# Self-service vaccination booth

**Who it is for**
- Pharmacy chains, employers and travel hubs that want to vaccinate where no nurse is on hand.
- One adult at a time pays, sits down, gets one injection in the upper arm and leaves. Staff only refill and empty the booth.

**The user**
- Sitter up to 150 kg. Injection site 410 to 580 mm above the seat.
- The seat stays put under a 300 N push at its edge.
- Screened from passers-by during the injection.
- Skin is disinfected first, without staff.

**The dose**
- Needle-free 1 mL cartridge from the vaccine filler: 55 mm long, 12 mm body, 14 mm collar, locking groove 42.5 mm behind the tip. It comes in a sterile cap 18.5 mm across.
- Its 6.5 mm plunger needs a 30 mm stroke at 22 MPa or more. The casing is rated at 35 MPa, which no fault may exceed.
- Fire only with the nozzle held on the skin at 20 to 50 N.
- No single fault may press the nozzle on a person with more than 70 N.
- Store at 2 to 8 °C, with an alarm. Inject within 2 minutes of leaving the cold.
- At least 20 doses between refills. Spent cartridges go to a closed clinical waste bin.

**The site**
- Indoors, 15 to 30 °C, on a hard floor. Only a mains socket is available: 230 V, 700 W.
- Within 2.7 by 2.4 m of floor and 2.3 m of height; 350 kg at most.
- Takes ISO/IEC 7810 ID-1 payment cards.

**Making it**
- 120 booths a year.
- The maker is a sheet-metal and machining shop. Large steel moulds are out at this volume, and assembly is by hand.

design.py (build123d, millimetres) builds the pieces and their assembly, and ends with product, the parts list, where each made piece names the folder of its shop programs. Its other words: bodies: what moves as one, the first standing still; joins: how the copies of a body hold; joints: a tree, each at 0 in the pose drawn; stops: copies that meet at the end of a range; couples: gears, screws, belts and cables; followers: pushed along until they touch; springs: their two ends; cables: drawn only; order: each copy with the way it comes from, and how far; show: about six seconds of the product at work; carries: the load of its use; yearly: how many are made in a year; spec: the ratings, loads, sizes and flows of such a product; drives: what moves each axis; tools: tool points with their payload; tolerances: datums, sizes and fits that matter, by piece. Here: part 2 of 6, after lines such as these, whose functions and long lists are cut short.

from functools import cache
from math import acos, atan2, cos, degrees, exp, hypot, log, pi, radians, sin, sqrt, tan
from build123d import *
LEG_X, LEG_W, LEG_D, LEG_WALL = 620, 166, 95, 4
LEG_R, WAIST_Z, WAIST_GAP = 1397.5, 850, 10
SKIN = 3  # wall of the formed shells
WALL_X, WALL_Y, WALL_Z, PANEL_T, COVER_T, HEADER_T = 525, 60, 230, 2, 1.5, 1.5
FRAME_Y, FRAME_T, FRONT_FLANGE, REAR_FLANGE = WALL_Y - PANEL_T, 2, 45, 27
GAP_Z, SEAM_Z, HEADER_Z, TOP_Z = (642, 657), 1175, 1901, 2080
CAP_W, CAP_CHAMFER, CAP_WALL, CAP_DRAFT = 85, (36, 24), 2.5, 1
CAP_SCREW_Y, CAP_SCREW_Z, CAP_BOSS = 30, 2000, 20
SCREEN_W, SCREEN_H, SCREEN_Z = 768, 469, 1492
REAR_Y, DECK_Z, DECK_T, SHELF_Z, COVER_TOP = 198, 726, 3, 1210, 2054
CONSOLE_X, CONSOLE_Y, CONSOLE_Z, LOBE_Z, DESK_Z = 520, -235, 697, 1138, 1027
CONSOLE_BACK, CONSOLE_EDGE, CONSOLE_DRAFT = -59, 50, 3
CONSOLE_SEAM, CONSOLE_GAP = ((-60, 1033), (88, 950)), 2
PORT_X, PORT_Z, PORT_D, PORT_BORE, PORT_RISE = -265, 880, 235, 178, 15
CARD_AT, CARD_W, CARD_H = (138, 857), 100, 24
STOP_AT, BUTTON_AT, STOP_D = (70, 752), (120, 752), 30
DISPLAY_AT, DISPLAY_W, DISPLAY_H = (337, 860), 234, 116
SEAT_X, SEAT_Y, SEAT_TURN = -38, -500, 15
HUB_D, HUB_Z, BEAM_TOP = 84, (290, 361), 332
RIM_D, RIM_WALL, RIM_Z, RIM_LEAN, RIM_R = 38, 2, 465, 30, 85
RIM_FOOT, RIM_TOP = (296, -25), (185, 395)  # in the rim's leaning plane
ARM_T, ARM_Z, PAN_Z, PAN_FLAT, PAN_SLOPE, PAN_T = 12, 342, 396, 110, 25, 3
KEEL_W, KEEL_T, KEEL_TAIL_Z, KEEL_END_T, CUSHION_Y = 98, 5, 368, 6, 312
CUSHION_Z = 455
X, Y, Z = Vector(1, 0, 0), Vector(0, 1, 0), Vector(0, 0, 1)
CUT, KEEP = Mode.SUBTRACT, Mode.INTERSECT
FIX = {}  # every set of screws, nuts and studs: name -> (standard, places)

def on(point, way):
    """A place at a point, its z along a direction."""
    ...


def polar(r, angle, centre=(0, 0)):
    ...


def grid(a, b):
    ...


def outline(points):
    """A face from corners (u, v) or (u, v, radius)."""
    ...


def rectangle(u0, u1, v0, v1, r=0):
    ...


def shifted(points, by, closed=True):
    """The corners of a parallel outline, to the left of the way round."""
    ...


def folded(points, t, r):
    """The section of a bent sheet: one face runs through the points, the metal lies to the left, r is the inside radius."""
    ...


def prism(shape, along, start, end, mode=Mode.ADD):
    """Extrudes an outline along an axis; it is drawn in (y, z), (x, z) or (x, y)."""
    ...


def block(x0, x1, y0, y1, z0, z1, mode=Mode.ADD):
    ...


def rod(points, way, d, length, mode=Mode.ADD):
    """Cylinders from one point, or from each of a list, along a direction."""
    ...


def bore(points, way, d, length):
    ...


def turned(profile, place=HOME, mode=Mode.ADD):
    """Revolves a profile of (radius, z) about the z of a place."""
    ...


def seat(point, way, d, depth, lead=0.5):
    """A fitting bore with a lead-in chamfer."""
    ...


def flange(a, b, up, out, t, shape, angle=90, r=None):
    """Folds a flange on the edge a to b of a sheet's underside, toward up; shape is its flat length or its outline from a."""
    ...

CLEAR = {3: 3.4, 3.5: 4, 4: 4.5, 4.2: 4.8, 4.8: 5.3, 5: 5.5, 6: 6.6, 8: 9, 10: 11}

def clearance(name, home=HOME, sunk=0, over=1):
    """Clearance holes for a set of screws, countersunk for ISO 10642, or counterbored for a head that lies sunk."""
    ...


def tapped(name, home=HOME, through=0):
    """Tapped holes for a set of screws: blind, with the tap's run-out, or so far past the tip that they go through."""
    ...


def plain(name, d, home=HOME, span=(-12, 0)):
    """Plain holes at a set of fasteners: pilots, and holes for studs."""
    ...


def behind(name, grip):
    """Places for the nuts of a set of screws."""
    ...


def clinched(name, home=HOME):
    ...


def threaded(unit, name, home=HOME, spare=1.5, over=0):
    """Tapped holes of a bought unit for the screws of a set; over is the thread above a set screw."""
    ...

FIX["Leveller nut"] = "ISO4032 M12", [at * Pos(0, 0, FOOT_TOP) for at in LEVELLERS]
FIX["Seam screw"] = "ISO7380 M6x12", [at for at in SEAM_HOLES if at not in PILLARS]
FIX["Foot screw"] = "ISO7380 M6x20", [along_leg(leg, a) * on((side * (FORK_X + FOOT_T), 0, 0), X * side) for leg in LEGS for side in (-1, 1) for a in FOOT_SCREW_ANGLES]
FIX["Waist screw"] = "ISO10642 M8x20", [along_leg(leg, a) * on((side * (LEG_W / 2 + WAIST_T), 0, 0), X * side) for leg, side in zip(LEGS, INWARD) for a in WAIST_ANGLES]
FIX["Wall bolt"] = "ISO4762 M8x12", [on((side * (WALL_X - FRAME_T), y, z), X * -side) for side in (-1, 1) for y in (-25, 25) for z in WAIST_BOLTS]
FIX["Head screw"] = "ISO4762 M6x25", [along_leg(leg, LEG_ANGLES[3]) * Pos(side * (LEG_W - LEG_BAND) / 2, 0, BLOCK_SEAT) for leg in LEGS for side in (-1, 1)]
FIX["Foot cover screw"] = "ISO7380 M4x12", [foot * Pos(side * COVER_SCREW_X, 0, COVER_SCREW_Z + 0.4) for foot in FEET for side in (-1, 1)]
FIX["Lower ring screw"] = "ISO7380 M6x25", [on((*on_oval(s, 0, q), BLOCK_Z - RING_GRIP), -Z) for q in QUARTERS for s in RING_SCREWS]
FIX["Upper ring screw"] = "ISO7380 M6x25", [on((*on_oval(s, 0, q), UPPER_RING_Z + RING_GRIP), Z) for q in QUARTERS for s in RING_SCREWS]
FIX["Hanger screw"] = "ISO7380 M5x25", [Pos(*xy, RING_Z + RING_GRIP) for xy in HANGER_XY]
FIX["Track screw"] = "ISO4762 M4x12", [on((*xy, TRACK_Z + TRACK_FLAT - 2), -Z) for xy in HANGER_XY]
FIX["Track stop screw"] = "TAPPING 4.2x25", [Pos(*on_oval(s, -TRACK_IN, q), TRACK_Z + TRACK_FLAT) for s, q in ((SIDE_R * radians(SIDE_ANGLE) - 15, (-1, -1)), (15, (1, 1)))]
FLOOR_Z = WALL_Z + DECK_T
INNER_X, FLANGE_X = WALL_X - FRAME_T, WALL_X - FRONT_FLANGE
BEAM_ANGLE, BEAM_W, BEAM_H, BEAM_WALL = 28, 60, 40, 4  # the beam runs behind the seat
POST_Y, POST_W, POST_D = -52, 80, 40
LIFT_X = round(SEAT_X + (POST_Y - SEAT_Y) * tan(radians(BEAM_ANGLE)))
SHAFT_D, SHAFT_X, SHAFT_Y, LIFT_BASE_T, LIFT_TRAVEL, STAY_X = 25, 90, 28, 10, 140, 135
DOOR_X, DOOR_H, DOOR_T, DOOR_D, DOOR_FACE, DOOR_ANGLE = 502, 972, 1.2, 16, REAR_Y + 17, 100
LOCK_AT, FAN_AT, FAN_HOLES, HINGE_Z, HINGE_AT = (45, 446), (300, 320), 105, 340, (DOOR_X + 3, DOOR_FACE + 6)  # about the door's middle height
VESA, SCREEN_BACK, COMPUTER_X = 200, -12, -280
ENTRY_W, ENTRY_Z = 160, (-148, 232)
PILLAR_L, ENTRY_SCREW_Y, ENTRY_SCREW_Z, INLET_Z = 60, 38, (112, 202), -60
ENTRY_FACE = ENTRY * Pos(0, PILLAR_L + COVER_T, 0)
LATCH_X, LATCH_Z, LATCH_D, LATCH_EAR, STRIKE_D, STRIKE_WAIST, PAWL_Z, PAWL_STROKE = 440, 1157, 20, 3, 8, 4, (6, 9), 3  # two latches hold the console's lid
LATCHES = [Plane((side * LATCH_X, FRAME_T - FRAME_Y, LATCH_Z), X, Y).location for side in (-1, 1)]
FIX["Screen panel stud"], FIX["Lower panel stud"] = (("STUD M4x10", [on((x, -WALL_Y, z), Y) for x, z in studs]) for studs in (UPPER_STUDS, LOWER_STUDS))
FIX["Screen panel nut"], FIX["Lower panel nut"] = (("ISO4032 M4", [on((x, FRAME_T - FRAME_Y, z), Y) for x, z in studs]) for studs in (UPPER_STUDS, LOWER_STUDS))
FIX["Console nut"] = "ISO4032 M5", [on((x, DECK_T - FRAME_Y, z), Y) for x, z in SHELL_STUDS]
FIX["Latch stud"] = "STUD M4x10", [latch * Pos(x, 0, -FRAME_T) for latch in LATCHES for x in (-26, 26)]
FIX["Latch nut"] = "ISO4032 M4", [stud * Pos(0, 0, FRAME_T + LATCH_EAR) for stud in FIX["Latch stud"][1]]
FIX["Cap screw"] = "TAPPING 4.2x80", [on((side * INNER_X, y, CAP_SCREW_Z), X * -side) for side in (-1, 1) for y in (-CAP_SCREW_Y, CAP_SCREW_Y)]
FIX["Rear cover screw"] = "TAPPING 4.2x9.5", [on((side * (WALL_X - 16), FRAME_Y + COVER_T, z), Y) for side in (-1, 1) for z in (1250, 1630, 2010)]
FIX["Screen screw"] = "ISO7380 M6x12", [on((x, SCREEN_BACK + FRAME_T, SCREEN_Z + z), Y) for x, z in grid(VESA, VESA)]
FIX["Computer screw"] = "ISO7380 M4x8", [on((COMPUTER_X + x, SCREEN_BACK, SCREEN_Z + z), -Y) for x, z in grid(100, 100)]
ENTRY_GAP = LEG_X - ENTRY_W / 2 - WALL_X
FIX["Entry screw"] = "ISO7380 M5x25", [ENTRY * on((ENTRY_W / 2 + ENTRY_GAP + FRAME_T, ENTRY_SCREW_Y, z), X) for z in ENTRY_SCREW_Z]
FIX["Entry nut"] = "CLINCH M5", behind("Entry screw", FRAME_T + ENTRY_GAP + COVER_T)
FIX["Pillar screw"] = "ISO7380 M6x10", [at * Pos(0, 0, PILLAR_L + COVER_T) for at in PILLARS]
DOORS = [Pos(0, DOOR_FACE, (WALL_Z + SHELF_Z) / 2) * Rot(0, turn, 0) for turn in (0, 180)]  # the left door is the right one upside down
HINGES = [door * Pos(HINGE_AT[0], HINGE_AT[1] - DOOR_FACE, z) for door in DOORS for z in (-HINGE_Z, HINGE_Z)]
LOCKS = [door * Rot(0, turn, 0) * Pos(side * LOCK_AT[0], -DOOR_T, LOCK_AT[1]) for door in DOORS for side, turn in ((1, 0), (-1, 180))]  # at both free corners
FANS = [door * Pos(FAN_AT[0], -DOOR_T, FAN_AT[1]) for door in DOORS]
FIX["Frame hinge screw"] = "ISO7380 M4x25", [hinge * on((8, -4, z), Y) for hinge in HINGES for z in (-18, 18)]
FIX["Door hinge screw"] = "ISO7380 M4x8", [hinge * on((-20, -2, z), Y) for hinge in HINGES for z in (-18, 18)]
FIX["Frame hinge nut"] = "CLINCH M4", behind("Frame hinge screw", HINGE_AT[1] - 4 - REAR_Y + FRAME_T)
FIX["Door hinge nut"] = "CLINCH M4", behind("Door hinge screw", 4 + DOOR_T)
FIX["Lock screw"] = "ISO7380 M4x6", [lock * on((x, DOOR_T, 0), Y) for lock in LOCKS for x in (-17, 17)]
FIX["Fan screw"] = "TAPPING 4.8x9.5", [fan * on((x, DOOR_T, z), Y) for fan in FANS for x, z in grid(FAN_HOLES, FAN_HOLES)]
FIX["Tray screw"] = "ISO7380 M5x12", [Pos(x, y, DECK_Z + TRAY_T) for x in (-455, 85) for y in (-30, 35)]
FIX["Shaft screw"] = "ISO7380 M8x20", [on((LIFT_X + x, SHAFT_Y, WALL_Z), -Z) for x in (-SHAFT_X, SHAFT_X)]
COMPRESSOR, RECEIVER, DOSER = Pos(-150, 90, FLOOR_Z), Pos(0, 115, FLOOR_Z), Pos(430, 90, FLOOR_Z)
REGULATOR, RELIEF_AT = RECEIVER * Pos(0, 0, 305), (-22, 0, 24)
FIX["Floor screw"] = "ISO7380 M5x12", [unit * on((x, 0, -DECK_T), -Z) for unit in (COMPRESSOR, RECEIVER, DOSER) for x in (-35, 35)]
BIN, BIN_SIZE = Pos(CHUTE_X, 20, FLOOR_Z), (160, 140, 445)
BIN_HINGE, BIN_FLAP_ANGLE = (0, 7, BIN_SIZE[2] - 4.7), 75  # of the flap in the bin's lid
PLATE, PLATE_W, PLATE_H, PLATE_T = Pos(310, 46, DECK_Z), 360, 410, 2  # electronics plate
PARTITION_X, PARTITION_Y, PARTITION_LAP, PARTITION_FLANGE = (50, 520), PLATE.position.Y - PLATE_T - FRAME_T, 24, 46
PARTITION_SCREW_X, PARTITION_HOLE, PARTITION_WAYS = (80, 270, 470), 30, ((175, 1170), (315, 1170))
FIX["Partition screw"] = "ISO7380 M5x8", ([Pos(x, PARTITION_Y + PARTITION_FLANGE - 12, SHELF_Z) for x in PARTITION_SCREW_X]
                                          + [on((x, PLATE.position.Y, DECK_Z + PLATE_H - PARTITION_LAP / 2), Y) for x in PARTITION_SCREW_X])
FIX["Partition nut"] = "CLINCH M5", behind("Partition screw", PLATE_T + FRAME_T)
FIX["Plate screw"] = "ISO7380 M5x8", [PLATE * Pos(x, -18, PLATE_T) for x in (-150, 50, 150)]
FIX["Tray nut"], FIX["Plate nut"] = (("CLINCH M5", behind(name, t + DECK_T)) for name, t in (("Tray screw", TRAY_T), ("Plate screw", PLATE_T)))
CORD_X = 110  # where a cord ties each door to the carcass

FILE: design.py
def make_lid_latch():
    """Pushed shut; a solenoid draws its pawl, so that the magazine is filled from the front."""
    with BuildPart() as p:
        prism(rectangle(-33, 33, -9, 9, 4), "z", 0, LATCH_EAR)
        prism(rectangle(-19, 19, -15, 15, 2), "z", 0, LATCH_D)
        seat((0, 0, 0), Z, STRIKE_D + 0.4, LATCH_D - 3, 1)
        block(STRIKE_WAIST / 2 + 0.1, 13 + PAWL_STROKE, -5.05, 5.05, PAWL_Z[0] - 0.05, PAWL_Z[1] + 0.05, CUT)
        plain("Latch nut", CLEAR[4], LATCHES[0])
    return p.part


def make_latch_pawl():
    with BuildPart() as p:
        block(STRIKE_WAIST / 2 + 0.1, 13, -5, 5, *PAWL_Z)
    return p.part


def make_lid_strike():
    """Bonded to the lid; its cone pushes the pawl aside, which then drops into its waist."""
    r, waist = STRIKE_D / 2, STRIKE_WAIST / 2
    front, rear = (FRAME_T - FRAME_Y - CONSOLE_BACK + z for z in (PAWL_Z[0] - 0.5, PAWL_Z[1] + 0.05))
    with BuildPart() as p:
        turned([(0, 0), (10, 0), (10, 1), (r, 1), (r, front), (waist, front), (waist, rear), (r, rear), (r, rear + 1), (1.2, rear + 6), (0, rear + 6)])
    return p.part


def make_screen_bracket():
    top, bottom = SCREEN_Z + 130, SCREEN_Z - 130
    with BuildPart() as p:
        prism(folded([(SCREEN_BACK + 30, top), (SCREEN_BACK, top), (SCREEN_BACK, bottom), (SCREEN_BACK + 30, bottom)], FRAME_T, FRAME_T), "x", -INNER_X, INNER_X)
        for x0, x1 in ((-495, -385), (-75, 75), (140, 495)):
            prism(rectangle(x0, x1, bottom + 35, top - 35, 20), "y", SCREEN_BACK, 0, CUT)
        for name in ("Screen screw", "Computer screw"):
            clearance(name)
    return p.part


def make_rear_cover():
    with BuildPart() as p:
        prism(rectangle(-WALL_X, WALL_X, SHELF_Z + 3, COVER_TOP, 3), "y", FRAME_Y, FRAME_Y + COVER_T)
        with BuildSketch(Plane.XZ.offset(-WALL_Y)):
            with Locations((0, 1950)), GridLocations(220, 14, 3, 5):
                SlotOverall(180, 5)
        extrude(amount=PANEL_T, mode=CUT)
        clearance("Rear cover screw")
    return p.part


def make_gap_seal():
    with BuildPart() as p:
        block(-WALL_X, WALL_X, -FRAME_Y - 1, -FRAME_Y, GAP_Z[0] + 0.5, GAP_Z[1] - 0.5)
    return p.part


def make_bonded_stud(head, length):
    with BuildPart() as p:
        turned([(0, 0), (head / 2, 0), (head / 2, 1), (2.5, 1), (2.5, length + 1), (0, length + 1)])
    return p.part


def tray_of(x0, x1, z0, z1, deep, t, bow=0):
    """A sheet in the XZ plane with four flanges toward -y and open corners; with a bow they end on an arc of that radius, deepest at z = 0."""
    x0, x1, z0, z1 = x0 + 2 * t, x1 - 2 * t, z0 + 2 * t, z1 - 2 * t
    block(x0, x1, -t, 0, z0, z1)
    for a, b, out in (((x0 + t, z0), (x1 - t, z0), -Z), ((x0 + t, z1), (x1 - t, z1), Z), ((x0, z0 + t), (x0, z1 - t), -X), ((x1, z0 + t), (x1, z1 - t), X)):
        long = hypot(b[0] - a[0], b[1] - a[1])
        start, apex, end = (deep - 2 * t - (u * v / (2 * bow) if bow else 0) for u, v in ((a[1], a[1]), (a[1], b[1]), (b[1], b[1])))
        bulge = [(long / 2, apex, bow - 20)] if bow and out.X else []
        flange((a[0], 0, a[1]), (b[0], 0, b[1]), -Y, out, t, [(0, 0), (long, 0), (long, end), *bulge, (0, start)])


def make_door():
    with BuildPart() as p:
        tray_of(2, DOOR_X, -DOOR_H / 2, DOOR_H / 2, DOOR_D, DOOR_T)
        with BuildSketch(Plane.XZ):
            for row in range(-5, 6):
                with Locations((FAN_AT[0], FAN_AT[1] + 9.5 * row)):
                    SlotOverall(2 * round(sqrt(56 ** 2 - (9.5 * row) ** 2)), 5.5)
            with Locations((FAN_AT[0], -FAN_AT[1])), GridLocations(1, 12, 1, 7):
                SlotOverall(160, 5)
        extrude(amount=DOOR_T, mode=CUT)
        bore([(LOCK_AT[0], 0, side * LOCK_AT[1]) for side in (-1, 1)], -Y, 19.5, DOOR_T)
        for name in ("Lock screw", "Fan screw"):
            clearance(name, DOORS[0])
        clinched("Door hinge nut", DOORS[0])
        plain("Earth stud", 4, DOORS[0], (0, 3))
        bore((CORD_X, -9, DOOR_H / 2), -Z, 4.5, DOOR_T)
    return p.part


def make_frame_hinge():
    with BuildPart() as p:
        block(3.5, 18, REAR_Y - HINGE_AT[1], -4, -28, 28)
        for z in (-28, 10):
            block(0, 4, -6, -1, z, z + 18)
            rod((0, 0, z), Z, 8, 18)
            with Locations(Rot(0, 0, -DOOR_ANGLE)):
                block(-11, 0, -2, 2, z, z + 18)  # the door's stop
        rod((0, 0, -28), Z, 4, 56)
        clearance("Frame hinge screw", HINGES[0], over=0)
    return p.part


def make_door_hinge():
    with BuildPart() as p:
        block(-32, -6, -6, -2, -28, 28)
        block(-7, -1, -6, -2, -9.9, 9.9)
        rod((0, 0, -9.9), Z, 8, 19.8)
        bore((0, 0, -10), Z, 4.1, 20)
        clearance("Door hinge screw", HINGES[0])
    return p.part


CAM_Y = REAR_Y - DECK_T - 0.1 - DOOR_FACE + DOOR_T


def make_lock_body():
    with BuildPart() as p:
        prism(rectangle(-23, 23, -11, 11, 6), "y", -6, 0)
        rod((0, 4, 0), -Y, 19, 4 - CAM_Y - 0.1)
        bore((0, 4, 0), -Y, 12.1, 40)
        threaded("Lock body", "Lock screw", LOCKS[0])
    return p.part


def make_lock_cam():
    with BuildPart() as p:
        prism(rectangle(-8, 8, -9, 35, 7), "y", CAM_Y - 2, CAM_Y)
        rod((0, 4, 0), -Y, 12, 4 - CAM_Y)
        block(-0.8, 0.8, -4, 4, -4, 4, CUT)
    return p.part


def make_fan():
    with BuildPart() as p:
        prism(rectangle(-60, 60, -60, 60, 6), "y", -25, 0)
        bore((0, 0, 0), -Y, 114, 25)
        rod((0, -3, 0), -Y, 42, 22)
        for turn in (0, 60, 120):
            with Locations(Pos(0, -14, 0) * Rot(0, turn, 0) * Rot(25, 0, 0)):
                Box(116, 1.5, 20)
        plain("Fan screw", 4.3, FANS[0])  # a 120 mm fan's own holes
    return p.part


def make_entry_box():
    """Its sides follow the leg, which closes it."""
    with BuildPart() as p:
        tray_of(-ENTRY_W / 2, ENTRY_W / 2, *ENTRY_Z, PILLAR_L + COVER_T - 1, COVER_T, LEG_R - LEG_D / 2)
        block(-14, 14, -2, 0, INLET_Z - 24, INLET_Z + 24, CUT)  # IEC 60320 C14 module
        bore((ENTRY_W / 2, ENTRY_SCREW_Y - PILLAR_L - COVER_T, sum(ENTRY_SCREW_Z) / 2), -X, 16, 2)
        clinched("Entry nut", ENTRY_FACE)
        clearance("Pillar screw", ENTRY_FACE)
        plain("Earth stud", 4, ENTRY_FACE, (0, 3))
    return p.part


def make_entry_pillar():
    with BuildPart() as p:
        with BuildSketch():
            RegularPolygon(5, 6, major_radius=False)
        extrude(amount=PILLAR_L)
        rod((0, 0, 0), -Z, 6, 12)
        bore((0, 0, PILLAR_L), -Z, 6, 12)
    return p.part


def make_mains_inlet():
    with BuildPart() as p:
        block(-16, 16, 0, 2.5, -29, 29)
        block(-13.9, 13.9, -28, 0, -23.9, 23.9)
        prism([(-14.5, -1.55), (14.5, -1.55), (13.5, -6), (-13.5, -6)], "z", -6, 6)
        block(-12, 12, -14, 2.5, -21, -5, CUT)
        block(-9, 9, 2.5, 6, 8, 21)
    return p.part


def make_spacer():
    with BuildPart() as p:
        turned(rectangle(2.65, 5, 0, ENTRY_GAP))
    return p.part


def make_cap_spacer():
    with BuildPart() as p:
        turned(rectangle(2.25, 4, 0, CAP_W - CAP_WALL - CAP_BOSS))
    return p.part


def grommet(hole, sheet, way):
    r = hole / 2
    turned([(way / 2, -2), (r + 2, -2), (r + 2, 0), (r, 0), (r, sheet), (r + 0.8, sheet), (r - 0.5, sheet + 2), (way / 2, sheet + 2)])


def make_mains_grommet():
    """Grips the mains lead."""
    with BuildPart() as p:
        grommet(16, FRAME_T, 6)
    return p.part


def make_deck_grommet(hole):
    with BuildPart() as p:
        grommet(hole, DECK_T, hole - 5)
    return p.part


def make_lift_grommet():
    with BuildPart() as p:
        grommet(HARNESS_D, BEAM_WALL, HARNESS_D - 3)
    return p.part


def make_partition_grommet():
    with BuildPart() as p:
        grommet(PARTITION_HOLE, FRAME_T, PARTITION_HOLE - 5)
    return p.part


def make_probe_grommet():
    """Seals the probe's lead in the bracket."""
    with BuildPart() as p:
        grommet(PROBE_HOLE, BRACKET_T, PROBE_LEAD)
    return p.part


def push_button(head):
    """A body for a 22 mm control hole, under that head."""
    turned([(0, -45), (11, -45), (11, -8), (11.8, -FASCIA_T - 0.05), (11, -FASCIA_T - 0.05), (11, 0), (STOP_D / 2, 0), *head])


def make_stop_button():
    r = STOP_D / 2
    with BuildPart() as p:
        push_button([(r, 12), (8, 12), (8, 18), (r, 18), (r, 28, 7), (0, 28)])
    return p.part


def make_seat_button():
    with BuildPart() as p:
        push_button([(STOP_D / 2, 16, 1), (12, 16), (12, 15), (0, 15)])
    return p.part


def make_compressor():
    with BuildPart() as p:
        block(-60, 60, -42, 42, 0, 16)
        rod((-75, 0, 52), X, 76, 150)
        block(25, 75, -28, 28, 50, 130)
        for z in (95, 105, 115):
            block(20, 80, -33, 33, z, z + 4)
        threaded("Compressor", "Floor screw", COMPRESSOR)
    return p.part


def make_receiver():
    with BuildPart() as p:
        turned([(0, 0), (50, 0), (50, 290, 35), (12, 290), (12, 305), (6.58, 305), (6.58, 293), (0, 293)])  # G1/4 port
        threaded("Receiver", "Floor screw", RECEIVER)
    return p.part


def make_regulator():
    with BuildPart() as p:
        rod((0, 0, -10), Z, 13.16, 10)  # G1/4
        block(-22, 22, -22, 22, 0, 45)
        rod((0, 0, 45), Z, 30, 40)
        rod((0, 22, 24), Y, 40, 16)
        bore(RELIEF_AT, X, 13.16, 12)  # G1/4, on the regulated side
    return p.part


def make_relief_valve():
    """Blows off what a failed or upturned regulator passes, below the cartridge's rating."""
    with BuildPart() as p:
        with BuildSketch():
            RegularPolygon(8.5, 6, major_radius=False)
        extrude(amount=10)
        rod((0, 0, 0), -Z, 13.16, 10)  # G1/4
        rod((0, 0, 10), Z, 16, 32)
        bore((0, 0, -10), Z, 7, 28)
        bore((-8, 0, 15), X, 5, 16)
    return p.part


def make_doser():
    with BuildPart() as p:
        block(-48, 48, -48, 48, 0, 55)
        turned([(0, 55), (44, 55), (44, 215, 25), (15, 215), (15, 240), (0, 240)])
        threaded("Doser", "Floor screw", DOSER)
    return p.part


def make_bin_cradle():
    w = BIN_SIZE[0] / 2 + FRAME_T + 3
    with BuildPart() as p:
        prism(folded([(-w, 70), (-w, 0), (w, 0), (w, 70)], FRAME_T, FRAME_T), "y", -55, 55)
    return p.part


def make_sharps_bin():
    """With its fixed lid; the window under the chute reaches further back than the chute, for cartridges that drift as they fall."""
    w, d, h = BIN_SIZE
    _, y, z = BIN_HINGE
    with BuildPart() as p:
        prism(rectangle(-w / 2, w / 2, -d / 2, d / 2, 10), "z", 0, h)
        prism(rectangle(1.5 - w / 2, w / 2 - 1.5, 1.5 - d / 2, d / 2 - 1.5, 8.5), "z", 1.5, h - 1.5, CUT)
        prism(rectangle(-50, 50, 3 - d / 2, y - 5, 2), "z", h - 1.5, h, CUT)
        for side in (-1, 1):
            block(side * 53.1, side * 57, y - 3.5, y + 3.5, z - 3.5, h - 1)
        bore((-57, y, z), X, 3.1, 114)
    return p.part


def make_bin_flap():
    """Shuts the window from below; a cartridge's weight opens it."""
    with BuildPart() as p:
        block(-52, 52, 2 - BIN_SIZE[1] / 2 - BIN_HINGE[1], 0, 2, 3)
        rod((-53, 0, 0), X, 6, 106)
        rod((-56.9, 0, 0), X, 3, 113.8)
    return p.part


def make_computer():
    with BuildPart() as p:
        block(-90, 90, 0, 32, -62, 62)
        for z in range(-56, 57, 14):
            block(-90, 90, 32, 42, z - 2, z + 2)
        threaded("Computer", "Computer screw", COMPUTER)
    return p.part


COMPUTER = Pos(COMPUTER_X, SCREEN_BACK + FRAME_T, SCREEN_Z)
DIN = PLATE * Pos(0, 0, 320) * Rot(-90, 0, 0)  # z out of the plate
DIN_X, PLATE_EAR = (-260, 180), 255  # the rail's ends; above that height the plate is as wide as the rail
DIN_UNITS = {"Motion supply": (-211, 86, 125, 125), "Logic supply": (-143, 40, 125, 113), "Logger": (-111, 18, 90, 70), "Servo drive": (-79, 44, 120, 90),  # place, width, height, depth
             "Force transmitter": (-44, 22.5, 100, 114), "Safety relay": (-9, 45, 100, 120), "Output module": (25, 22.5, 100, 120), "Signal module": (48, 22.5, 100, 120),
             "Contactor": (79, 36, 80, 70), "Fuse block": (112, 28, 75, 60), "Breaker": (136, 18, 85, 70), "Terminal block": (162, 31, 60, 45)}
BOARD_W, BOARD_H, BOARD_T, BOARD_HOLES = 230, 140, 1.6, [(x, y) for x in (-110, 0, 110) for y in (-65, 65)]
PLUGS = {"Shutter": (-88, -58), "Magazine motor": (-56, -58), "X motor": (-18, -58), "Z motor": (20, -58), "Valves": (54, -58), "Servo": (84, -58),
         "Safety": (-84, 58), "Force": (-56, 58), "Flap": (-40, 58), "Doser": (-24, 58), "Actuator": (24, 58), "Rails": (58, 58), "Power": (84, 58), "USB": (-86, 6)}  # on the board
BOARD = PLATE * Pos(0, 10 - PLATE_T, 130) * Rot(-90, 0, 0)
FIX["Rail screw"] = "ISO7380 M4x8", [DIN * Pos(x, 0, 1) for x in (-230, -40, 150)]
FIX["Rail nut"] = "ISO4032 M4", behind("Rail screw", 1 + PLATE_T)
FIX["Standoff"] = "STANDOFF M3x10", [BOARD * Pos(x, y, -10) for x, y in BOARD_HOLES]
FIX["Board screw"] = "ISO7380 M3x6", [BOARD * Pos(x, y, BOARD_T) for x, y in BOARD_HOLES]
FIX["Earth stud"] = "STUD M4x10", [PLATE * on((160, -PLATE_T, 225), Y), ENTRY_FACE * on((45, 0, INLET_Z + 30), -Y), on((WALL_X, 150, 920), -X), on((-WALL_X, 150, 520), X),
                                   *[door * on((455, 0, 140), -Y) for door in DOORS]]
FIX["Earth nut"] = "ISO4032 M4", [stud * Pos(0, 0, t) for stud, t in zip(FIX["Earth stud"][1], (PLATE_T, COVER_T, FRAME_T, FRAME_T, DOOR_T, DOOR_T))]


def make_electronics_plate():
    """Screwed to the deck by its foot, and to the partition along its top."""
    with BuildPart() as p:
        prism(folded([(-32, 0), (0, 0), (0, PLATE_H)], PLATE_T, PLATE_T), "x", -PLATE_W / 2, PLATE_W / 2)
        prism([(0, PLATE_EAR), (0, PLATE_H), (DIN_X[0], PLATE_H, 6), (DIN_X[0], PLATE_EAR, 6)], "y", -PLATE_T, 0)
        for name in ("Plate screw", "Rail screw"):
            clearance(name, PLATE)
        for at in FIX["Partition screw"][1][len(PARTITION_SCREW_X):]:
            x, _, z = (PLATE.inverse() * at).position
            prism(rectangle(x - CLEAR[5] / 2, x + CLEAR[5] / 2, z - 5, z + 5, CLEAR[5] / 2), "y", -PLATE_T, 0, CUT)  # slots take up the welded carcass's height
        plain("Standoff", 4.2, PLATE, (0, 3))
        plain("Earth stud", 4, PLATE, (0, 3))
    return p.part


def make_partition():
    """Hangs from the shelf: it holds the top of the electronics plate, and shuts the mains gear off from the open console."""
    top = SHELF_Z - FRAME_T
    with BuildPart() as p:
        prism(folded([(PARTITION_Y + PARTITION_FLANGE, top), (PARTITION_Y, top), (PARTITION_Y, DECK_Z + PLATE_H - PARTITION_LAP)], FRAME_T, FRAME_T), "x", *PARTITION_X)
        bore([(x, PARTITION_Y, z) for x, z in PARTITION_WAYS], Y, PARTITION_HOLE, FRAME_T)
        clinched("Partition nut")
    return p.part


def make_din_rail():
    """EN 60715, 35 x 7.5."""
    half = [(13.5, 0), (13.5, 6.5), (17.5, 6.5), (17.5, 7.5), (12.5, 7.5), (12.5, 1)]
    with BuildPart() as p:
        prism(half + [(-y, z) for y, z in half[::-1]], "x", *DIN_X)
        clearance("Rail screw", DIN)
    return p.part


def din_place(name):
    return DIN * Pos(DIN_UNITS[name][0], 0, 0)


def make_din_unit(name):
    _, w, h, d = DIN_UNITS[name]
    half = [(17.6, 7.5), (17.6, 6.45), (17, 6.45), (17.8, 4.5), (h / 2, 4.5), (h / 2, d - 14), (h / 2 - 12, d - 14), (h / 2 - 12, d)]
    with BuildPart() as p:
        prism(half + [(-y, z) for y, z in half[::-1]], "x", -w / 2, w / 2)
    return p.part


def make_motion_board():
    with BuildPart() as p:
        prism(rectangle(-BOARD_W / 2, BOARD_W / 2, -BOARD_H / 2, BOARD_H / 2), "z", 0, BOARD_T)
        bore([(x, y, 0) for x, y in BOARD_HOLES], Z, 3.2, BOARD_T)
    return p.part


# ---------------------------------------------------------------- console
CONSOLE = Pos(0, CONSOLE_BACK, PORT_Z)  # the shells are drawn about the wall's face, at the port's height


@cache
def console_form(inset):
    """The whole console on its flange, drawn toward -y; inset gives the tool under the sheet."""
    corners = [(-CONSOLE_X, CONSOLE_Z, 70), (CONSOLE_X, CONSOLE_Z, 62), (CONSOLE_X, DESK_Z, 62), (118, DESK_Z, 25), (-35, LOBE_Z, 270), (-CONSOLE_X, LOBE_Z, 100)]
    profile = outline(shifted([(x, z - PORT_Z, r) for x, z, r in corners], inset))
    root = SKIN - inset
    with BuildPart() as p:
        base = Plane.XZ.offset(root) * profile
        extrude(base, CONSOLE_BACK - CONSOLE_Y - SKIN, dir=-Y, taper=CONSOLE_DRAFT)
        fillet(p.edges().group_by(Axis.Y)[0], CONSOLE_EDGE - inset)
        block(-545, 545, -root, 10, -240, 310)
    return p.part


def console_seam(side):
    """The edge of the lid (1) or of the shell (-1), from left to right, in (x, z)."""
    (x0, z0), (x1, z1) = CONSOLE_SEAM
    line = [(-WALL_X - 20, z0 - PORT_Z), (x0, z0 - PORT_Z, 220), (x1, z1 - PORT_Z, 30), (WALL_X + 20, z1 - PORT_Z)]
    return shifted(line, side * CONSOLE_GAP / 2, closed=False)


def console_part(side, edge):
    add(console_form(0))
    add(console_form(SKIN), mode=CUT)
    prism(console_seam(side) + [(WALL_X + 20, edge - PORT_Z), (-WALL_X - 20, edge - PORT_Z)], "y", -300, 0, KEEP)
    block(1 - WALL_X, WALL_X - 1, -300, 0, -300, 400, KEEP)


def console_windows():
    (cx, cz), (dx, dz) = ((x, z - PORT_Z) for x, z in (CARD_AT, DISPLAY_AT))
    return [rectangle(cx - CARD_W / 2, cx + CARD_W / 2, cz - CARD_H / 2, cz + CARD_H / 2, CARD_H / 2),
            rectangle(dx - DISPLAY_W / 2, dx + DISPLAY_W / 2, dz - DISPLAY_H / 2, dz + DISPLAY_H / 2, 4)]


LINER_BORE, LINER_D, BARB, BARB_Z = PORT_BORE + 6, PORT_BORE + 16, 0.6, 4.4


def make_console_shell():
    with BuildPart() as p:
        console_part(-1, GAP_Z[1])
        bore((PORT_X, -100, 0), -Y, LINER_D + 1, 100)
        bore([(x, -100, z - PORT_Z) for x, z in (STOP_AT, BUTTON_AT)], -Y, STOP_D + 3, 100)
        for window in console_windows():
            prism(window, "y", -200, -100, CUT)
    return p.part


def make_console_lid():
    with BuildPart() as p:
        console_part(1, SEAM_Z - 2)
    return p.part


def make_desk_bracket():
    """Stands on the deck, under the desk that a user leans on."""
    under = [(y, DESK_Z - SKIN - 0.5 - (CONSOLE_BACK - SKIN - y) * tan(radians(CONSOLE_DRAFT))) for y in (-FRAME_Y, CONSOLE_Y + 55)]
    with BuildPart() as p:
        prism([(-50, DECK_Z), (8, DECK_Z), (8, 960, 30), (*under[0], 4), (*under[1], 4), (under[1][0], 1000, 4), (-50, 940, 15)], "x", 440, 440 + DECK_T)
    return p.part


PORT = on((PORT_X, CONSOLE_Y, PORT_Z), -Y)


def make_port_ring():
    """The soft ring that the arm rests on; its groove snaps over the liner's barb."""
    inner, outer = PORT_BORE / 2, PORT_D / 2
    with BuildPart() as p:
        turned([(inner, 0), (LINER_BORE / 2, 0), (LINER_BORE / 2, 6), (LINER_D / 2, 6), (LINER_D / 2, BARB_Z), (LINER_D / 2 - BARB, BARB_Z), (LINER_D / 2 - BARB, 0), (outer, 0), (outer, PORT_RISE, 14.5), (inner, PORT_RISE, 11)])
    return p.part


# ---------------------------------------------------------------- seat
SEAT = Pos(SEAT_X, SEAT_Y, 0) * Rot(0, 0, -SEAT_TURN)
RIM = SEAT * Pos(0, 0, RIM_Z) * Rot(90 + RIM_LEAN, 0, 0)  # x across, y up the rim, z backward
RIM_PATH = [RIM_FOOT, (*RIM_TOP, RIM_R), (-RIM_TOP[0], RIM_TOP[1], RIM_R), (-RIM_FOOT[0], RIM_FOOT[1])]
RIM_WAY = (Vector(RIM_TOP) - Vector(RIM_FOOT)).normalized()
RIM_PLUGS = [RIM * on((side * RIM_FOOT[0], RIM_FOOT[1], 0), (-side * RIM_WAY.X, -RIM_WAY.Y, 0)) for side in (-1, 1)]
SHELL_Z = -RIM_D / 2 - SKIN  # the front of the shell's flange
FIX["Shell screw"] = "TAPPING 4.2x13", [RIM * on((side * p.X, p.Y, SHELL_Z), -Z) for side in (-1, 1) for p in (Vector(RIM_FOOT) + RIM_WAY * 130, Vector(90, RIM_TOP[1]))]


def make_seat_rim():
    with BuildPart() as p:
        with BuildLine() as path:
            FilletPolyline(*[c[:2] for c in RIM_PATH], radius=RIM_R)
        with BuildSketch(Plane(Vector(RIM_FOOT), z_dir=RIM_WAY)):
            Circle(RIM_D / 2)
            Circle(RIM_D / 2 - RIM_WALL, mode=CUT)
        sweep(path=path.line)
        plain("Shell screw", 3.3, RIM)
    return p.part


def make_rim_plug():
    with BuildPart() as p:
        turned([(0, -14), (RIM_D / 2 - RIM_WALL - 0.5, -14), (RIM_D / 2 - RIM_WALL - 0.1, -13), (RIM_D / 2 - RIM_WALL - 0.1, 0), (RIM_D / 2, 0), (RIM_D / 2, 13, 12), (0, 13)])
    return p.part


def bucket(u, w, d):
    """How far a point lies outside the seat's bucket: its walls, back and floor, blended into each other."""
    blend, wall, lean, slope = 17, radians(62), radians(RIM_LEAN), radians(PAN_SLOPE)
    y, z = -w * sin(lean) - d * cos(lean), RIM_Z + w * cos(lean) - d * sin(lean)
    beside = [(side * u - RIM_FOOT[0]) * RIM_WAY.Y - (w - RIM_FOOT[1]) * RIM_WAY.X for side in (-1, 1)] + [w - RIM_TOP[1]]
    faces = [out * sin(wall) + d * cos(wall) + RIM_D / 2 + 2 for out in beside]
    faces.append(-195 - 0.12 * (z - CUSHION_Z) + u * u / 700 - y)
    floor = PAN_Z + PAN_T + 1 - z
    faces += [floor] + [floor * cos(slope) + (side * u - PAN_FLAT) * sin(slope) for side in (-1, 1)]
    return blend * log(sum(exp(f / blend) for f in faces))


@cache
def seat_form(inset):
    """The bucket on its flange as a solid, drawn toward +z; inset gives the tool under the sheet."""
    def point(u, w):
        low, high = -400, 300
        for _ in range(30):
            d = (low + high) / 2
            low, high = (low, d) if bucket(u, w, d) > 0 else (d, high)
        p = Vector(u, w, d)
        return p - Vector(*[bucket(*(p + way)) - bucket(*(p - way)) for way in (X, Y, Z)]).normalized() * inset

    surface = Face.make_surface_from_array_of_points([[point(u, w) for u in range(-300, 301, 20)] for w in range(-100, 421, 20)], tol=0.05)
    with BuildPart() as p:
        extrude(surface, 500, dir=-Z)
        block(-400, 400, -200, 500, SHELL_Z - 5, 300, KEEP)
        block(-320, 320, -120, 430, SHELL_Z - 10, SHELL_Z + SKIN - inset)
    return p.part

def shell_trim():
    foot, top = (Vector(c[:2]) for c in shifted(RIM_PATH, -12, closed=False)[:2])
    foot += RIM_WAY * 62
    half = [(105, -62, 200), (foot.X, foot.Y, 15), (top.X, top.Y, RIM_R + 12)]
    return half + [(-u, w, r) for u, w, r in half[::-1]]


def make_seat_shell():
    with BuildPart() as p:
        add(seat_form(0))
        add(seat_form(SKIN), mode=CUT)
        prism(shell_trim(), "z", SHELL_Z, 300, KEEP)
        clearance("Shell screw", RIM)
    return p.part


BOLSTER_T = 34


def bolster_body():
    """The padded roll on the shell's edge, before its screw pockets."""
    outer = [(303, 8, 16), (197, 432, 100)]
    inner = [(168, 366, 70), (263, 2, 16)]
    half = [inner[1], *outer]
    plan = half + [(-u, w, r) for u, w, r in half[::-1]] + [(-inner[0][0], *inner[0][1:]), inner[0]]
    with BuildPart() as p:
        prism(plan, "z", SHELL_Z - BOLSTER_T, SHELL_Z)
        fillet(p.edges().group_by(Axis.Z)[0], 14)
    return p.part


def make_seat_bolster():
    with BuildPart() as p:
        add(bolster_body())
        plain("Shell screw", 10, RIM, (-1, 4))
    return p.part


def under_cushion():
    """The pan's trough, and a step over the shell's edge."""
    z, rise = PAN_Z + PAN_T, tan(radians(PAN_SLOPE))
    knee = PAN_FLAT - PAN_T * tan(radians(PAN_SLOPE / 2))
    with BuildPart() as p:
        for lift, front in ((0, CUSHION_Y + 55), (24, 72)):
            prism([(-300, 360), (300, 360), (300, z + lift + (300 - knee) * rise), (knee, z + lift, 5), (-knee, z + lift, 5), (-300, z + lift + (300 - knee) * rise)], "y", -150, front)
    return p.part


def cushion_body():
    with BuildPart() as p:
        prism([(-150, -85, 60), (150, -85, 60), (222, 70, 120), (180, CUSHION_Y, 70), (-180, CUSHION_Y, 70), (-222, 70, 120)], "z", 380, 520)
        bore((0, -200, CUSHION_Z + 520), Y, 1040, 600)
        fillet(p.faces().sort_by(Axis.Z)[-1].edges(), 18)
    return p.part


def make_seat_cushion():
    with BuildPart() as p:
        add(cushion_body())
        add(under_cushion(), mode=CUT)
    return p.part


def make_seat_arm():
    """From the keel to the rim, which its tip touches along the tube."""
    rise = RIM_WAY.Y * cos(radians(RIM_LEAN))
    along = Vector(RIM_WAY.X, rise).normalized()
    tip = Vector(RIM_FOOT[0] - RIM_FOOT[1] * RIM_WAY.X / RIM_WAY.Y, RIM_Z) + Z.cross(along) * (RIM_D / 2)
    reach = (PAN_Z + (tip.X - PAN_FLAT) * tan(radians(PAN_SLOPE)) - tip.Y) / (along.Y - along.X * tan(radians(PAN_SLOPE)))
    top, bottom = tip + along * reach, tip - along * 16
    with BuildPart() as p:
        prism([(KEEL_W / 2, ARM_Z), (bottom.X, bottom.Y), (top.X, top.Y), (PAN_FLAT, PAN_Z, 6), (KEEL_W / 2, PAN_Z)], "y", -ARM_T / 2, ARM_T / 2)
    return p.part


def make_seat_keel():
    """A channel that covers the seat's rail and dampers; its flange guides the plunger's pin."""
    flat, long, tail = KEEL_W / 2 - 2.5 * KEEL_T, KEEL_Y[1] - KEEL_Y[0], -ARM_T / 2 - KEEL_Y[0]
    high, low = (PAN_Z - z - 2.5 * KEEL_T for z in (ARM_Z, KEEL_TAIL_Z))
    with BuildPart() as p:
        prism(rectangle(-flat, flat, *KEEL_Y), "z", PAN_Z - KEEL_T, PAN_Z)
        for side in (-1, 1):
            web = [(0, 0), (long, 0), (long, high, 8), (tail, high), (tail, low, 8), (0, low)]
            flange((side * flat, KEEL_Y[0], PAN_Z), (side * flat, KEEL_Y[1], PAN_Z), -Z, X * side, KEEL_T, web, r=1.5 * KEEL_T)
        bore((0, PLUNGER_Y, SADDLE_MIDDLE), X, INDEX_D, KEEL_W)
        clearance("Seat rail screw", SEAT)
        tapped("Plunger screw", SEAT, through=1)
    return p.part


def make_keel_end():
    """Welded over each end of the keel: its tongue meets the dampers."""
    w, tongue, edge, low = KEEL_W / 2, DAMPER_X + 12, SADDLE_MIDDLE + 8 - PAN_Z, SADDLE_MIDDLE - 7 - PAN_Z
    half = [(tongue, low, 4), (tongue, edge, 3), (w, edge), (w, 0, 2.5 * KEEL_T)]
    with BuildPart() as p:
        prism(half + [(-x, *rest) for x, *rest in half[::-1]], "y", 0, KEEL_END_T)
    return p.part


def make_seat_pan():
    """A folded trough under the cushion."""
    flat, rear, front = PAN_FLAT - 2 * PAN_T * tan(radians(PAN_SLOPE / 2)), -45, KEEL_Y[1] - 2
    with BuildPart() as p:
        prism(rectangle(-flat, flat, rear, front), "z", PAN_Z, PAN_Z + PAN_T)
        for side in (-1, 1):
            wing = [(0, 0), (front - rear, 0), (front - rear, 62, 45), (115, 112, 60), (0, 80, 30)]
            flange((side * flat, rear, PAN_Z), (side * flat, front, PAN_Z), Z, X * side, PAN_T, wing, PAN_SLOPE)
        clearance("Seat rail screw", SEAT)
    return p.part


# ---------------------------------------------------------------- swivel and lift
# The sitter pulls the plunger and slides back, until the shoulder lies before the port. Springs apply both locks, and no lead crosses the swivel.
SPINDLE_D, SPIGOT_D, BUSH_D, BUSH_FLANGE, FELT_T, SADDLE_T, SADDLE_Y = 40, 36, 44, 2, 2.5, 12, (-HUB_D / 2, 110)
STOP_R, SLOT_W, SLOT_DEPTH, SLOT_ANGLE = 31, 9, 5, 89.1  # the stop pin runs in a slot of the hub
HUB_H = HUB_Z[1] - HUB_Z[0]
SPINDLE_H = HUB_H + 2 * BUSH_FLANGE + 0.2
HUB, SWIVEL = Pos(SEAT_X, SEAT_Y, HUB_Z[0]), SEAT * Pos(0, 0, HUB_Z[1] + BUSH_FLANGE)
SEAT_SLIDE, SIDE_ON, SADDLE_MIDDLE = 170, SEAT_TURN - 90, HUB_Z[1] + BUSH_FLANGE + SADDLE_T / 2
WIDE_RAIL, WIDE_BLOCK, WIDE_HOLES = (42, 9.5), (60, 55, 16), (45, 20)  # MGW15: rail width, height; block width, length, height; its holes
SEAT_RAIL_Y, SEAT_BLOCKS_Y = (-40, 290), (0, 80)  # the rail outruns the blocks by the dampers' stroke
SEAT_RAIL = SEAT * Pos(0, 0, PAN_Z - KEEL_T)
SEAT_BLOCKS = [SWIVEL * Pos(0, y, SADDLE_T) for y in SEAT_BLOCKS_Y]
DAMPER_D, DAMPER_L, DAMPER_X, DAMPER_STUD = 22, 19, 14, 9
DAMPERS = [SEAT * on((x, y, SADDLE_MIDDLE), Y * side) for y, side in zip(SADDLE_Y, (-1, 1)) for x in (-DAMPER_X, DAMPER_X)]
KEEL_Y = (SADDLE_Y[0] - DAMPER_L, SADDLE_Y[1] + DAMPER_L + SEAT_SLIDE)
KEEL_ENDS = [SEAT * Pos(0, y, PAN_Z) for y in (KEEL_Y[0] - KEEL_END_T, KEEL_Y[1])]
PLUNGER_Y, PLUNGER_D, PLUNGER_L, PLUNGER_FOOT, PLUNGER_STROKE, INDEX_D, INDEX_PITCH, INDEX_DEPTH, FINGER_W = 138, 8, 80, 5, 10, 8.2, 17, 11, 14
PLUNGER = SEAT * Plane((KEEL_W / 2, PLUNGER_Y, SADDLE_MIDDLE), Y, X).location  # under the sitter's right hand
WEDGE_L, WEDGE_H, WEDGE_WALL, BUMPER_H = 100, 150, 2.5, 35
BEAM = Pos(SEAT_X, SEAT_Y, BEAM_TOP - BEAM_H / 2) * Rot(0, 0, -BEAM_ANGLE)
BOLT_W, BOLT_H, BOLT_L, BOLT_HOLE, BOLT_STROKE, BOLT_Z, BOLT_NOSE = 26, 30, 50, 12, (-2, 10), 315, HUB_D / 2 + 2  # the hub's wall bears the pin; the solenoid only moves it
BOLT = BEAM * Plane((0, BOLT_NOSE, BOLT_Z - BEAM.position.Z), -Y, Z).location  # x along the pin
BOLT_FOOT = BEAM_TOP - BEAM_H + BEAM_WALL - BOLT_Z
BOLT_WINDOW, BOLT_WINDOW_W, BEAM_COVER_T = (108, 186), 30, 2  # the bolt goes in through the beam's underside
BEAM_COVER = BEAM * Pos(0, sum(BOLT_WINDOW) / 2, -BEAM_H / 2 - BEAM_COVER_T)
HARNESS_D, HARNESS_AT = 14, (LIFT_X + 20, 540)  # the bolt's lead runs in beam and post
BEAM_START, BEAM_L = 28, (POST_Y - SEAT_Y) / cos(radians(BEAM_ANGLE))
POST_Z, CROSS_Z, CROSS_T = (WALL_Z + BUMPER_H, 712), (422, 641), 10  # post and bumper always fill the panel's slot
LUG_PIN, LUG_T, ACTUATOR_Y, ACTUATOR_L = 40, 6, 56, 406  # the actuator's bolts lie behind the shafts, where a driver reaches them
POST = Pos(LIFT_X, POST_Y + POST_D / 2, POST_Z[0])
CROSS_Y = POST_Y + POST_D
LIFT_GROMMET = on((HARNESS_AT[0], CROSS_Y, HARNESS_AT[1]), -Y)
BASE_Z = FLOOR_Z + LIFT_BASE_T
ACTUATOR = Pos(LIFT_X, ACTUATOR_Y, BASE_Z + LUG_PIN)
LIFT_BLOCKS = [Pos(LIFT_X + x, SHAFT_Y, z) for z in CROSS_Z for x in (-SHAFT_X, SHAFT_X)]
CROSS_PLATES = [Pos(LIFT_X, CROSS_Y, z) for z in CROSS_Z]
LUGS, POST_LUGS = ([ACTUATOR * Pos(x, 0, z) * Rot(turn, 0, 0) for x in (-10.2 - LUG_T, 10.2)] for z, turn in ((0, 0), (ACTUATOR_L, -90)))
FIX["Lift block screw"] = "ISO7380 M8x20", [at * on((x, CROSS_Y - SHAFT_Y, z), -Y) for at in LIFT_BLOCKS for x, z in grid(60, 40)]
FIX["Actuator bolt"] = "ISO4762 M10x45", [ACTUATOR * on((10.2 + LUG_T, 0, z), X) for z in (0, ACTUATOR_L)]
FIX["Actuator nut"] = "ISO7040 M10", [ACTUATOR * on((-10.2 - LUG_T, 0, z), -X) for z in (0, ACTUATOR_L)]
FIX["Hub cap screw"] = "ISO10642 M8x20", [SWIVEL * on((0, 0, -SPINDLE_H - 6), -Z)]
FIX["Stop pin"] = "ISO2338 8x16", [SWIVEL * Pos(0, -STOP_R, -6)]
FIX["Seat block screw"] = "ISO4762 M4x10", [at * on((x, y, -6), -Z) for at in SEAT_BLOCKS for x, y in grid(*WIDE_HOLES)]
FIX["Seat rail screw"] = "ISO10642 M4x16", [SEAT * Pos(x, y, PAN_Z + PAN_T) for x in (-11.5, 11.5) for y in range(SEAT_RAIL_Y[0] + 25, SEAT_RAIL_Y[1], 40)]
FIX["Plunger screw"] = "ISO4762 M5x10", [PLUNGER * Pos(x, 0, PLUNGER_FOOT) for x in (-21, 21)]
FIX["Bolt screw"] = "ISO7380 M4x10", [BOLT * on((x, 0, BOLT_FOOT - BEAM_WALL), -Z) for x in (-12, -36)]
FIX["Beam cover screw"] = "ISO7380 M4x6", [BEAM * on((0, y, -BEAM_H / 2 - BEAM_COVER_T), -Z) for y in (BOLT_WINDOW[0] - 8, BOLT_WINDOW[1] + 8)]


def make_spindle():
    """Its spigot is welded into the saddle from above. Its one cross hole meets the bolt side-on, so that a bolt that is in proves the seat's place."""
    r, spigot, low, top = SPINDLE_D / 2 - 0.025, SPIGOT_D / 2, -SPINDLE_H, SADDLE_T - 1
    angle, deep = 90 - BEAM_ANGLE + SEAT_TURN - SIDE_ON, BOLT_STROKE[1] + 1
    with BuildPart() as p:
        turned([(0, low), (r - 1, low), (r, low + 1), (r, 0), (spigot, 0), (spigot, top - 4), (spigot - 4, top), (0, top)])
        tapped("Hub cap screw", SWIVEL)
        turned([(0, 0), (BOLT_HOLE / 2, 0), (BOLT_HOLE / 2, deep), (0, deep + 0.3 * BOLT_HOLE)], on((*polar(SPINDLE_D / 2, angle), BOLT_Z - SWIVEL.position.Z), (*polar(-1, angle), 0)), CUT)
    return p.part


def make_saddle():
    """Turns on the hub, and carries the slide's blocks and dampers; the plunger drops into the holes along its edge."""
    r, (rear, front), tip, z = HUB_D / 2, SADDLE_Y, PLUNGER_Y + 9, SADDLE_T / 2
    with BuildPart() as p:
        prism([(-r, rear, 8), (r, rear, 2), (r, tip, 2), (r - FINGER_W, tip, 2), (r - FINGER_W, front, 6), (-r, front, 8)], "z", 0, SADDLE_T)
        seat((0, 0, 0), Z, SPIGOT_D + 0.05, SADDLE_T)
        clearance("Seat block screw", SWIVEL, sunk=6)
        bore((0, -STOP_R, 0), Z, 8, SADDLE_T)
        bore([(r, PLUNGER_Y - back, z) for back in range(0, SEAT_SLIDE + 1, INDEX_PITCH)], -X, INDEX_D, INDEX_DEPTH)
        for y, into in zip(SADDLE_Y, (Y, -Y)):
            for d, depth in ((6, DAMPER_STUD + 2), (5, DAMPER_STUD + 4)):
                bore([(x, y, z) for x in (-DAMPER_X, DAMPER_X)], into, d, depth)
    return p.part


def make_seat_damper():
    r = DAMPER_D / 2
    with BuildPart() as p:
        turned([(0, -DAMPER_STUD), (3, -DAMPER_STUD), (3, 0), (7, 0), (r + 0.7, DAMPER_L / 2, 8), (7, DAMPER_L), (0, DAMPER_L)])
    return p.part


def make_slide_plunger():
    with BuildPart() as p:
        prism(rectangle(-28, 28, -9, 9, 6), "z", 0, PLUNGER_FOOT)
        rod((0, 0, 0), Z, 16, PLUNGER_L)
        bore((0, 0, 0), Z, PLUNGER_D + 0.06, PLUNGER_L)
        bore((0, 0, 20), Z, 12.1, 10 + PLUNGER_STROKE)
        clearance("Plunger screw", PLUNGER)
    return p.part


def make_plunger_pin():
    """With its knob; its spring holds it 8 deep in the saddle."""
    r, tip = PLUNGER_D / 2, -KEEL_T - PLUNGER_STROKE
    with BuildPart() as p:
        turned([(0, tip), (r - 0.8, tip), (r, tip + 0.8), (r, 20), (6, 20), (6, 30), (r, 30), (r, PLUNGER_L + 0.5), (8, PLUNGER_L + 0.5),
                (8, PLUNGER_L + 14, 4), (15, PLUNGER_L + 14, 2), (15, PLUNGER_L + 24, 5), (0, PLUNGER_L + 24)])
    return p.part


def make_seat_rail():
    with BuildPart() as p:
        prism(wide_section(), "y", *SEAT_RAIL_Y)
        threaded("Seat rail", "Seat rail screw", SEAT_RAIL)
    return p.part


def wide_section(play=0):
    """The wide rail, which hangs under z = 0."""
    w, h = WIDE_RAIL[0] / 2 + play, WIDE_RAIL[1]
    half = [(w, 0), (w, 4.2 - h), (w - 1.2, 3 - h), (w, 1.8 - h), (w, -h - play)]
    return half + [(-x, z) for x, z in half[::-1]]


def make_seat_block():
    w, length, h = WIDE_BLOCK
    with BuildPart() as p:
        block(-w / 2, w / 2, -length / 2, length / 2, 0, h - 3.4)
        prism([(x, z + h) for x, z in wide_section(0.04)], "y", -length, length, CUT)
        threaded("Seat block", "Seat block screw", SEAT_BLOCKS[0], 0.5)
    return p.part


def make_seat_bolt():
    """A spring pushes its pin out, and a solenoid draws it back."""
    with BuildPart() as p:
        prism(rectangle(-BOLT_W / 2, BOLT_W / 2, BOLT_FOOT, BOLT_FOOT + BOLT_H, 1), "x", -BOLT_L, 0)
        bore((0, 0, 0), -X, BOLT_HOLE, 18)
        bore((-18, 0, 0), -X, 16.1, 10 + BOLT_STROKE[1] - BOLT_STROKE[0])
        threaded("Seat bolt", "Bolt screw", BOLT)
    return p.part


def make_bolt_pin():
    """With the seat parked it rides on the spindle."""
    r, tip, collar = BOLT_HOLE / 2 - 0.05, BOLT_NOSE - SPINDLE_D / 2, -18 - BOLT_STROKE[1]
    with BuildPart() as p:
        turned([(0, collar - 10), (8, collar - 10), (8, collar), (r, collar), (r, tip - 1), (r - 1, tip), (0, tip)], on((0, 0, 0), X))
    return p.part


def stop_slot():
    with BuildSketch() as s:
        SlotArc(Edge.make_circle(STOP_R, start_angle=270 - SLOT_ANGLE, end_angle=270 + SLOT_ANGLE), SLOT_W)
    return s.face()


def make_hub():
    r, outer = BUSH_D / 2, HUB_D / 2
    with BuildPart() as p:
        turned([(r + 1, 0), (outer - 1, 0), (outer, 1), (outer, HUB_H - 1), (outer - 1, HUB_H), (r + 1, HUB_H), (r, HUB_H - 1), (r, 1)])
        prism(stop_slot(), "z", HUB_H - SLOT_DEPTH, HUB_H, CUT)
        bore((0, 0, BOLT_Z - HUB_Z[0]), (*polar(1, 90 - BEAM_ANGLE), 0), BOLT_HOLE, outer)
    return p.part


def make_swivel_bush():
    with BuildPart() as p:
        turned([(SPINDLE_D / 2, 0), (26, 0), (26, BUSH_FLANGE), (BUSH_D / 2, BUSH_FLANGE), (BUSH_D / 2, 20), (SPINDLE_D / 2, 20)])
    return p.part


def make_friction_ring():
    """Felt, squeezed between hub and saddle, so that the free seat doesn't spin."""
    with BuildPart() as p:
        turned(rectangle(36, 41, 0, FELT_T))
    return p.part


def make_hub_cap():
    """Keeps the spindle in the hub."""
    with BuildPart() as p:
        turned([(4.5, 0), (40, 0), (40, -3), (37, -6), (8.96, -6), (4.5, -1.54)])
    return p.part


def box_tube(w, h, wall):
    return outline(rectangle(-w / 2, w / 2, -h / 2, h / 2, 2 * wall)) - outline(rectangle(wall - w / 2, w / 2 - wall, wall - h / 2, h / 2 - wall, wall))


def make_beam():
    with BuildPart() as p:
        prism(box_tube(BEAM_W, BEAM_H, BEAM_WALL), "y", BEAM_START, BEAM_L + BEAM_W)
        split(bisect_by=Plane((0, BEAM_L, 0), z_dir=Y.rotate(Axis.Z, BEAM_ANGLE)), keep=Keep.BOTTOM)
        bore((0, 0, -BEAM_H), Z, HUB_D, 2 * BEAM_H)
        prism(bolt_window(), "z", -BEAM_H, 0, CUT)
        clearance("Bolt screw", BEAM)
        tapped("Beam cover screw", BEAM, through=1)
    return p.part


def bolt_window():
    return rectangle(-BOLT_WINDOW_W / 2, BOLT_WINDOW_W / 2, *BOLT_WINDOW, 5)


def make_beam_cover():
    w, half = BEAM_W / 2 - 2 * BEAM_WALL - 1, (BOLT_WINDOW[1] - BOLT_WINDOW[0]) / 2 + 15
    with BuildPart() as p:
        prism(rectangle(-w, w, -half, half, 6), "z", 0, BEAM_COVER_T)
        clearance("Beam cover screw", BEAM_COVER)
    return p.part


def make_beam_guard():
    """A steep wedge on the beam: it stands in the panel's slot at every height of the seat, so that nothing can lie across the beam under the panel's edge."""
    with BuildPart() as p:
        for wall, mode in ((0, Mode.ADD), (WEDGE_WALL, CUT)):
            slope = Plane.YZ.offset(-150) * outline([(-wall, 0), (-wall, WEDGE_H - 5 * wall), (-8, WEDGE_H - 5 * wall), (1.2 * wall - WEDGE_L, 0)])
            add(Solid.extrude(slope, X * 300) & Rot(0, 0, -BEAM_ANGLE) * Solid.make_box(BEAM_W - 2 * wall, 400, WEDGE_H, Plane((wall - BEAM_W / 2, -200, 0))), mode=mode)
    return p.part


def make_post():
    with BuildPart() as p:
        prism(box_tube(POST_W, POST_D, BEAM_WALL), "z", 0, POST_Z[1] - POST_Z[0])
        bore((0, 0, BEAM_TOP - BEAM_H / 2 - POST_Z[0]), -Y, 24, POST_D)
        bore((HARNESS_AT[0] - LIFT_X, 0, HARNESS_AT[1] - POST_Z[0]), Y, HARNESS_D, POST_D)
    return p.part


def make_safety_bumper():
    """Closes the post; the steel above it stays 125 off the floor."""
    w, d = POST_W / 2, POST_D / 2
    with BuildPart() as p:
        prism(rectangle(-w, w, -d, d, 2 * BEAM_WALL), "z", -BUMPER_H, 0)
        fillet(p.edges().group_by(Axis.Z)[0], 6)
        prism(shifted(rectangle(-w, w, -d, d, 2 * BEAM_WALL), BEAM_WALL + 0.1), "z", 0, 15)
    return p.part


def make_cross_plate():
    with BuildPart() as p:
        prism(rectangle(-SHAFT_X - 40, SHAFT_X + 40, -28, 28, 6), "y", 0, CROSS_T)
        clearance("Lift block screw", CROSS_PLATES[0])
    return p.part


def make_lift_base():
    with BuildPart() as p:
        prism(rectangle(-SHAFT_X - 32, SHAFT_X + 32, -26, 80, 8), "z", 0, LIFT_BASE_T)
        bore([(x, 0, 0) for x in (-SHAFT_X, SHAFT_X)], Z, SHAFT_D + 0.3, LIFT_BASE_T)
    return p.part


LIFT_STAYS = [Pos(LIFT_X + x, 0, FLOOR_Z) for x in (-STAY_X, STAY_X)]


def make_lift_stay():
    """Hangs the floor, and the seat's load on it, from the deck's deep flange."""
    with BuildPart() as p:
        prism(rectangle(POST_Y, 90, 0, DECK_Z - DECK_T - FLOOR_Z), "x", -FRAME_T / 2, FRAME_T / 2)
        bore([(-FRAME_T, ACTUATOR_Y, LIFT_BASE_T + LUG_PIN + z) for z in (0, ACTUATOR_L)], X, 30, 2 * FRAME_T)  # for the keys of the actuator's bolts
    return p.part
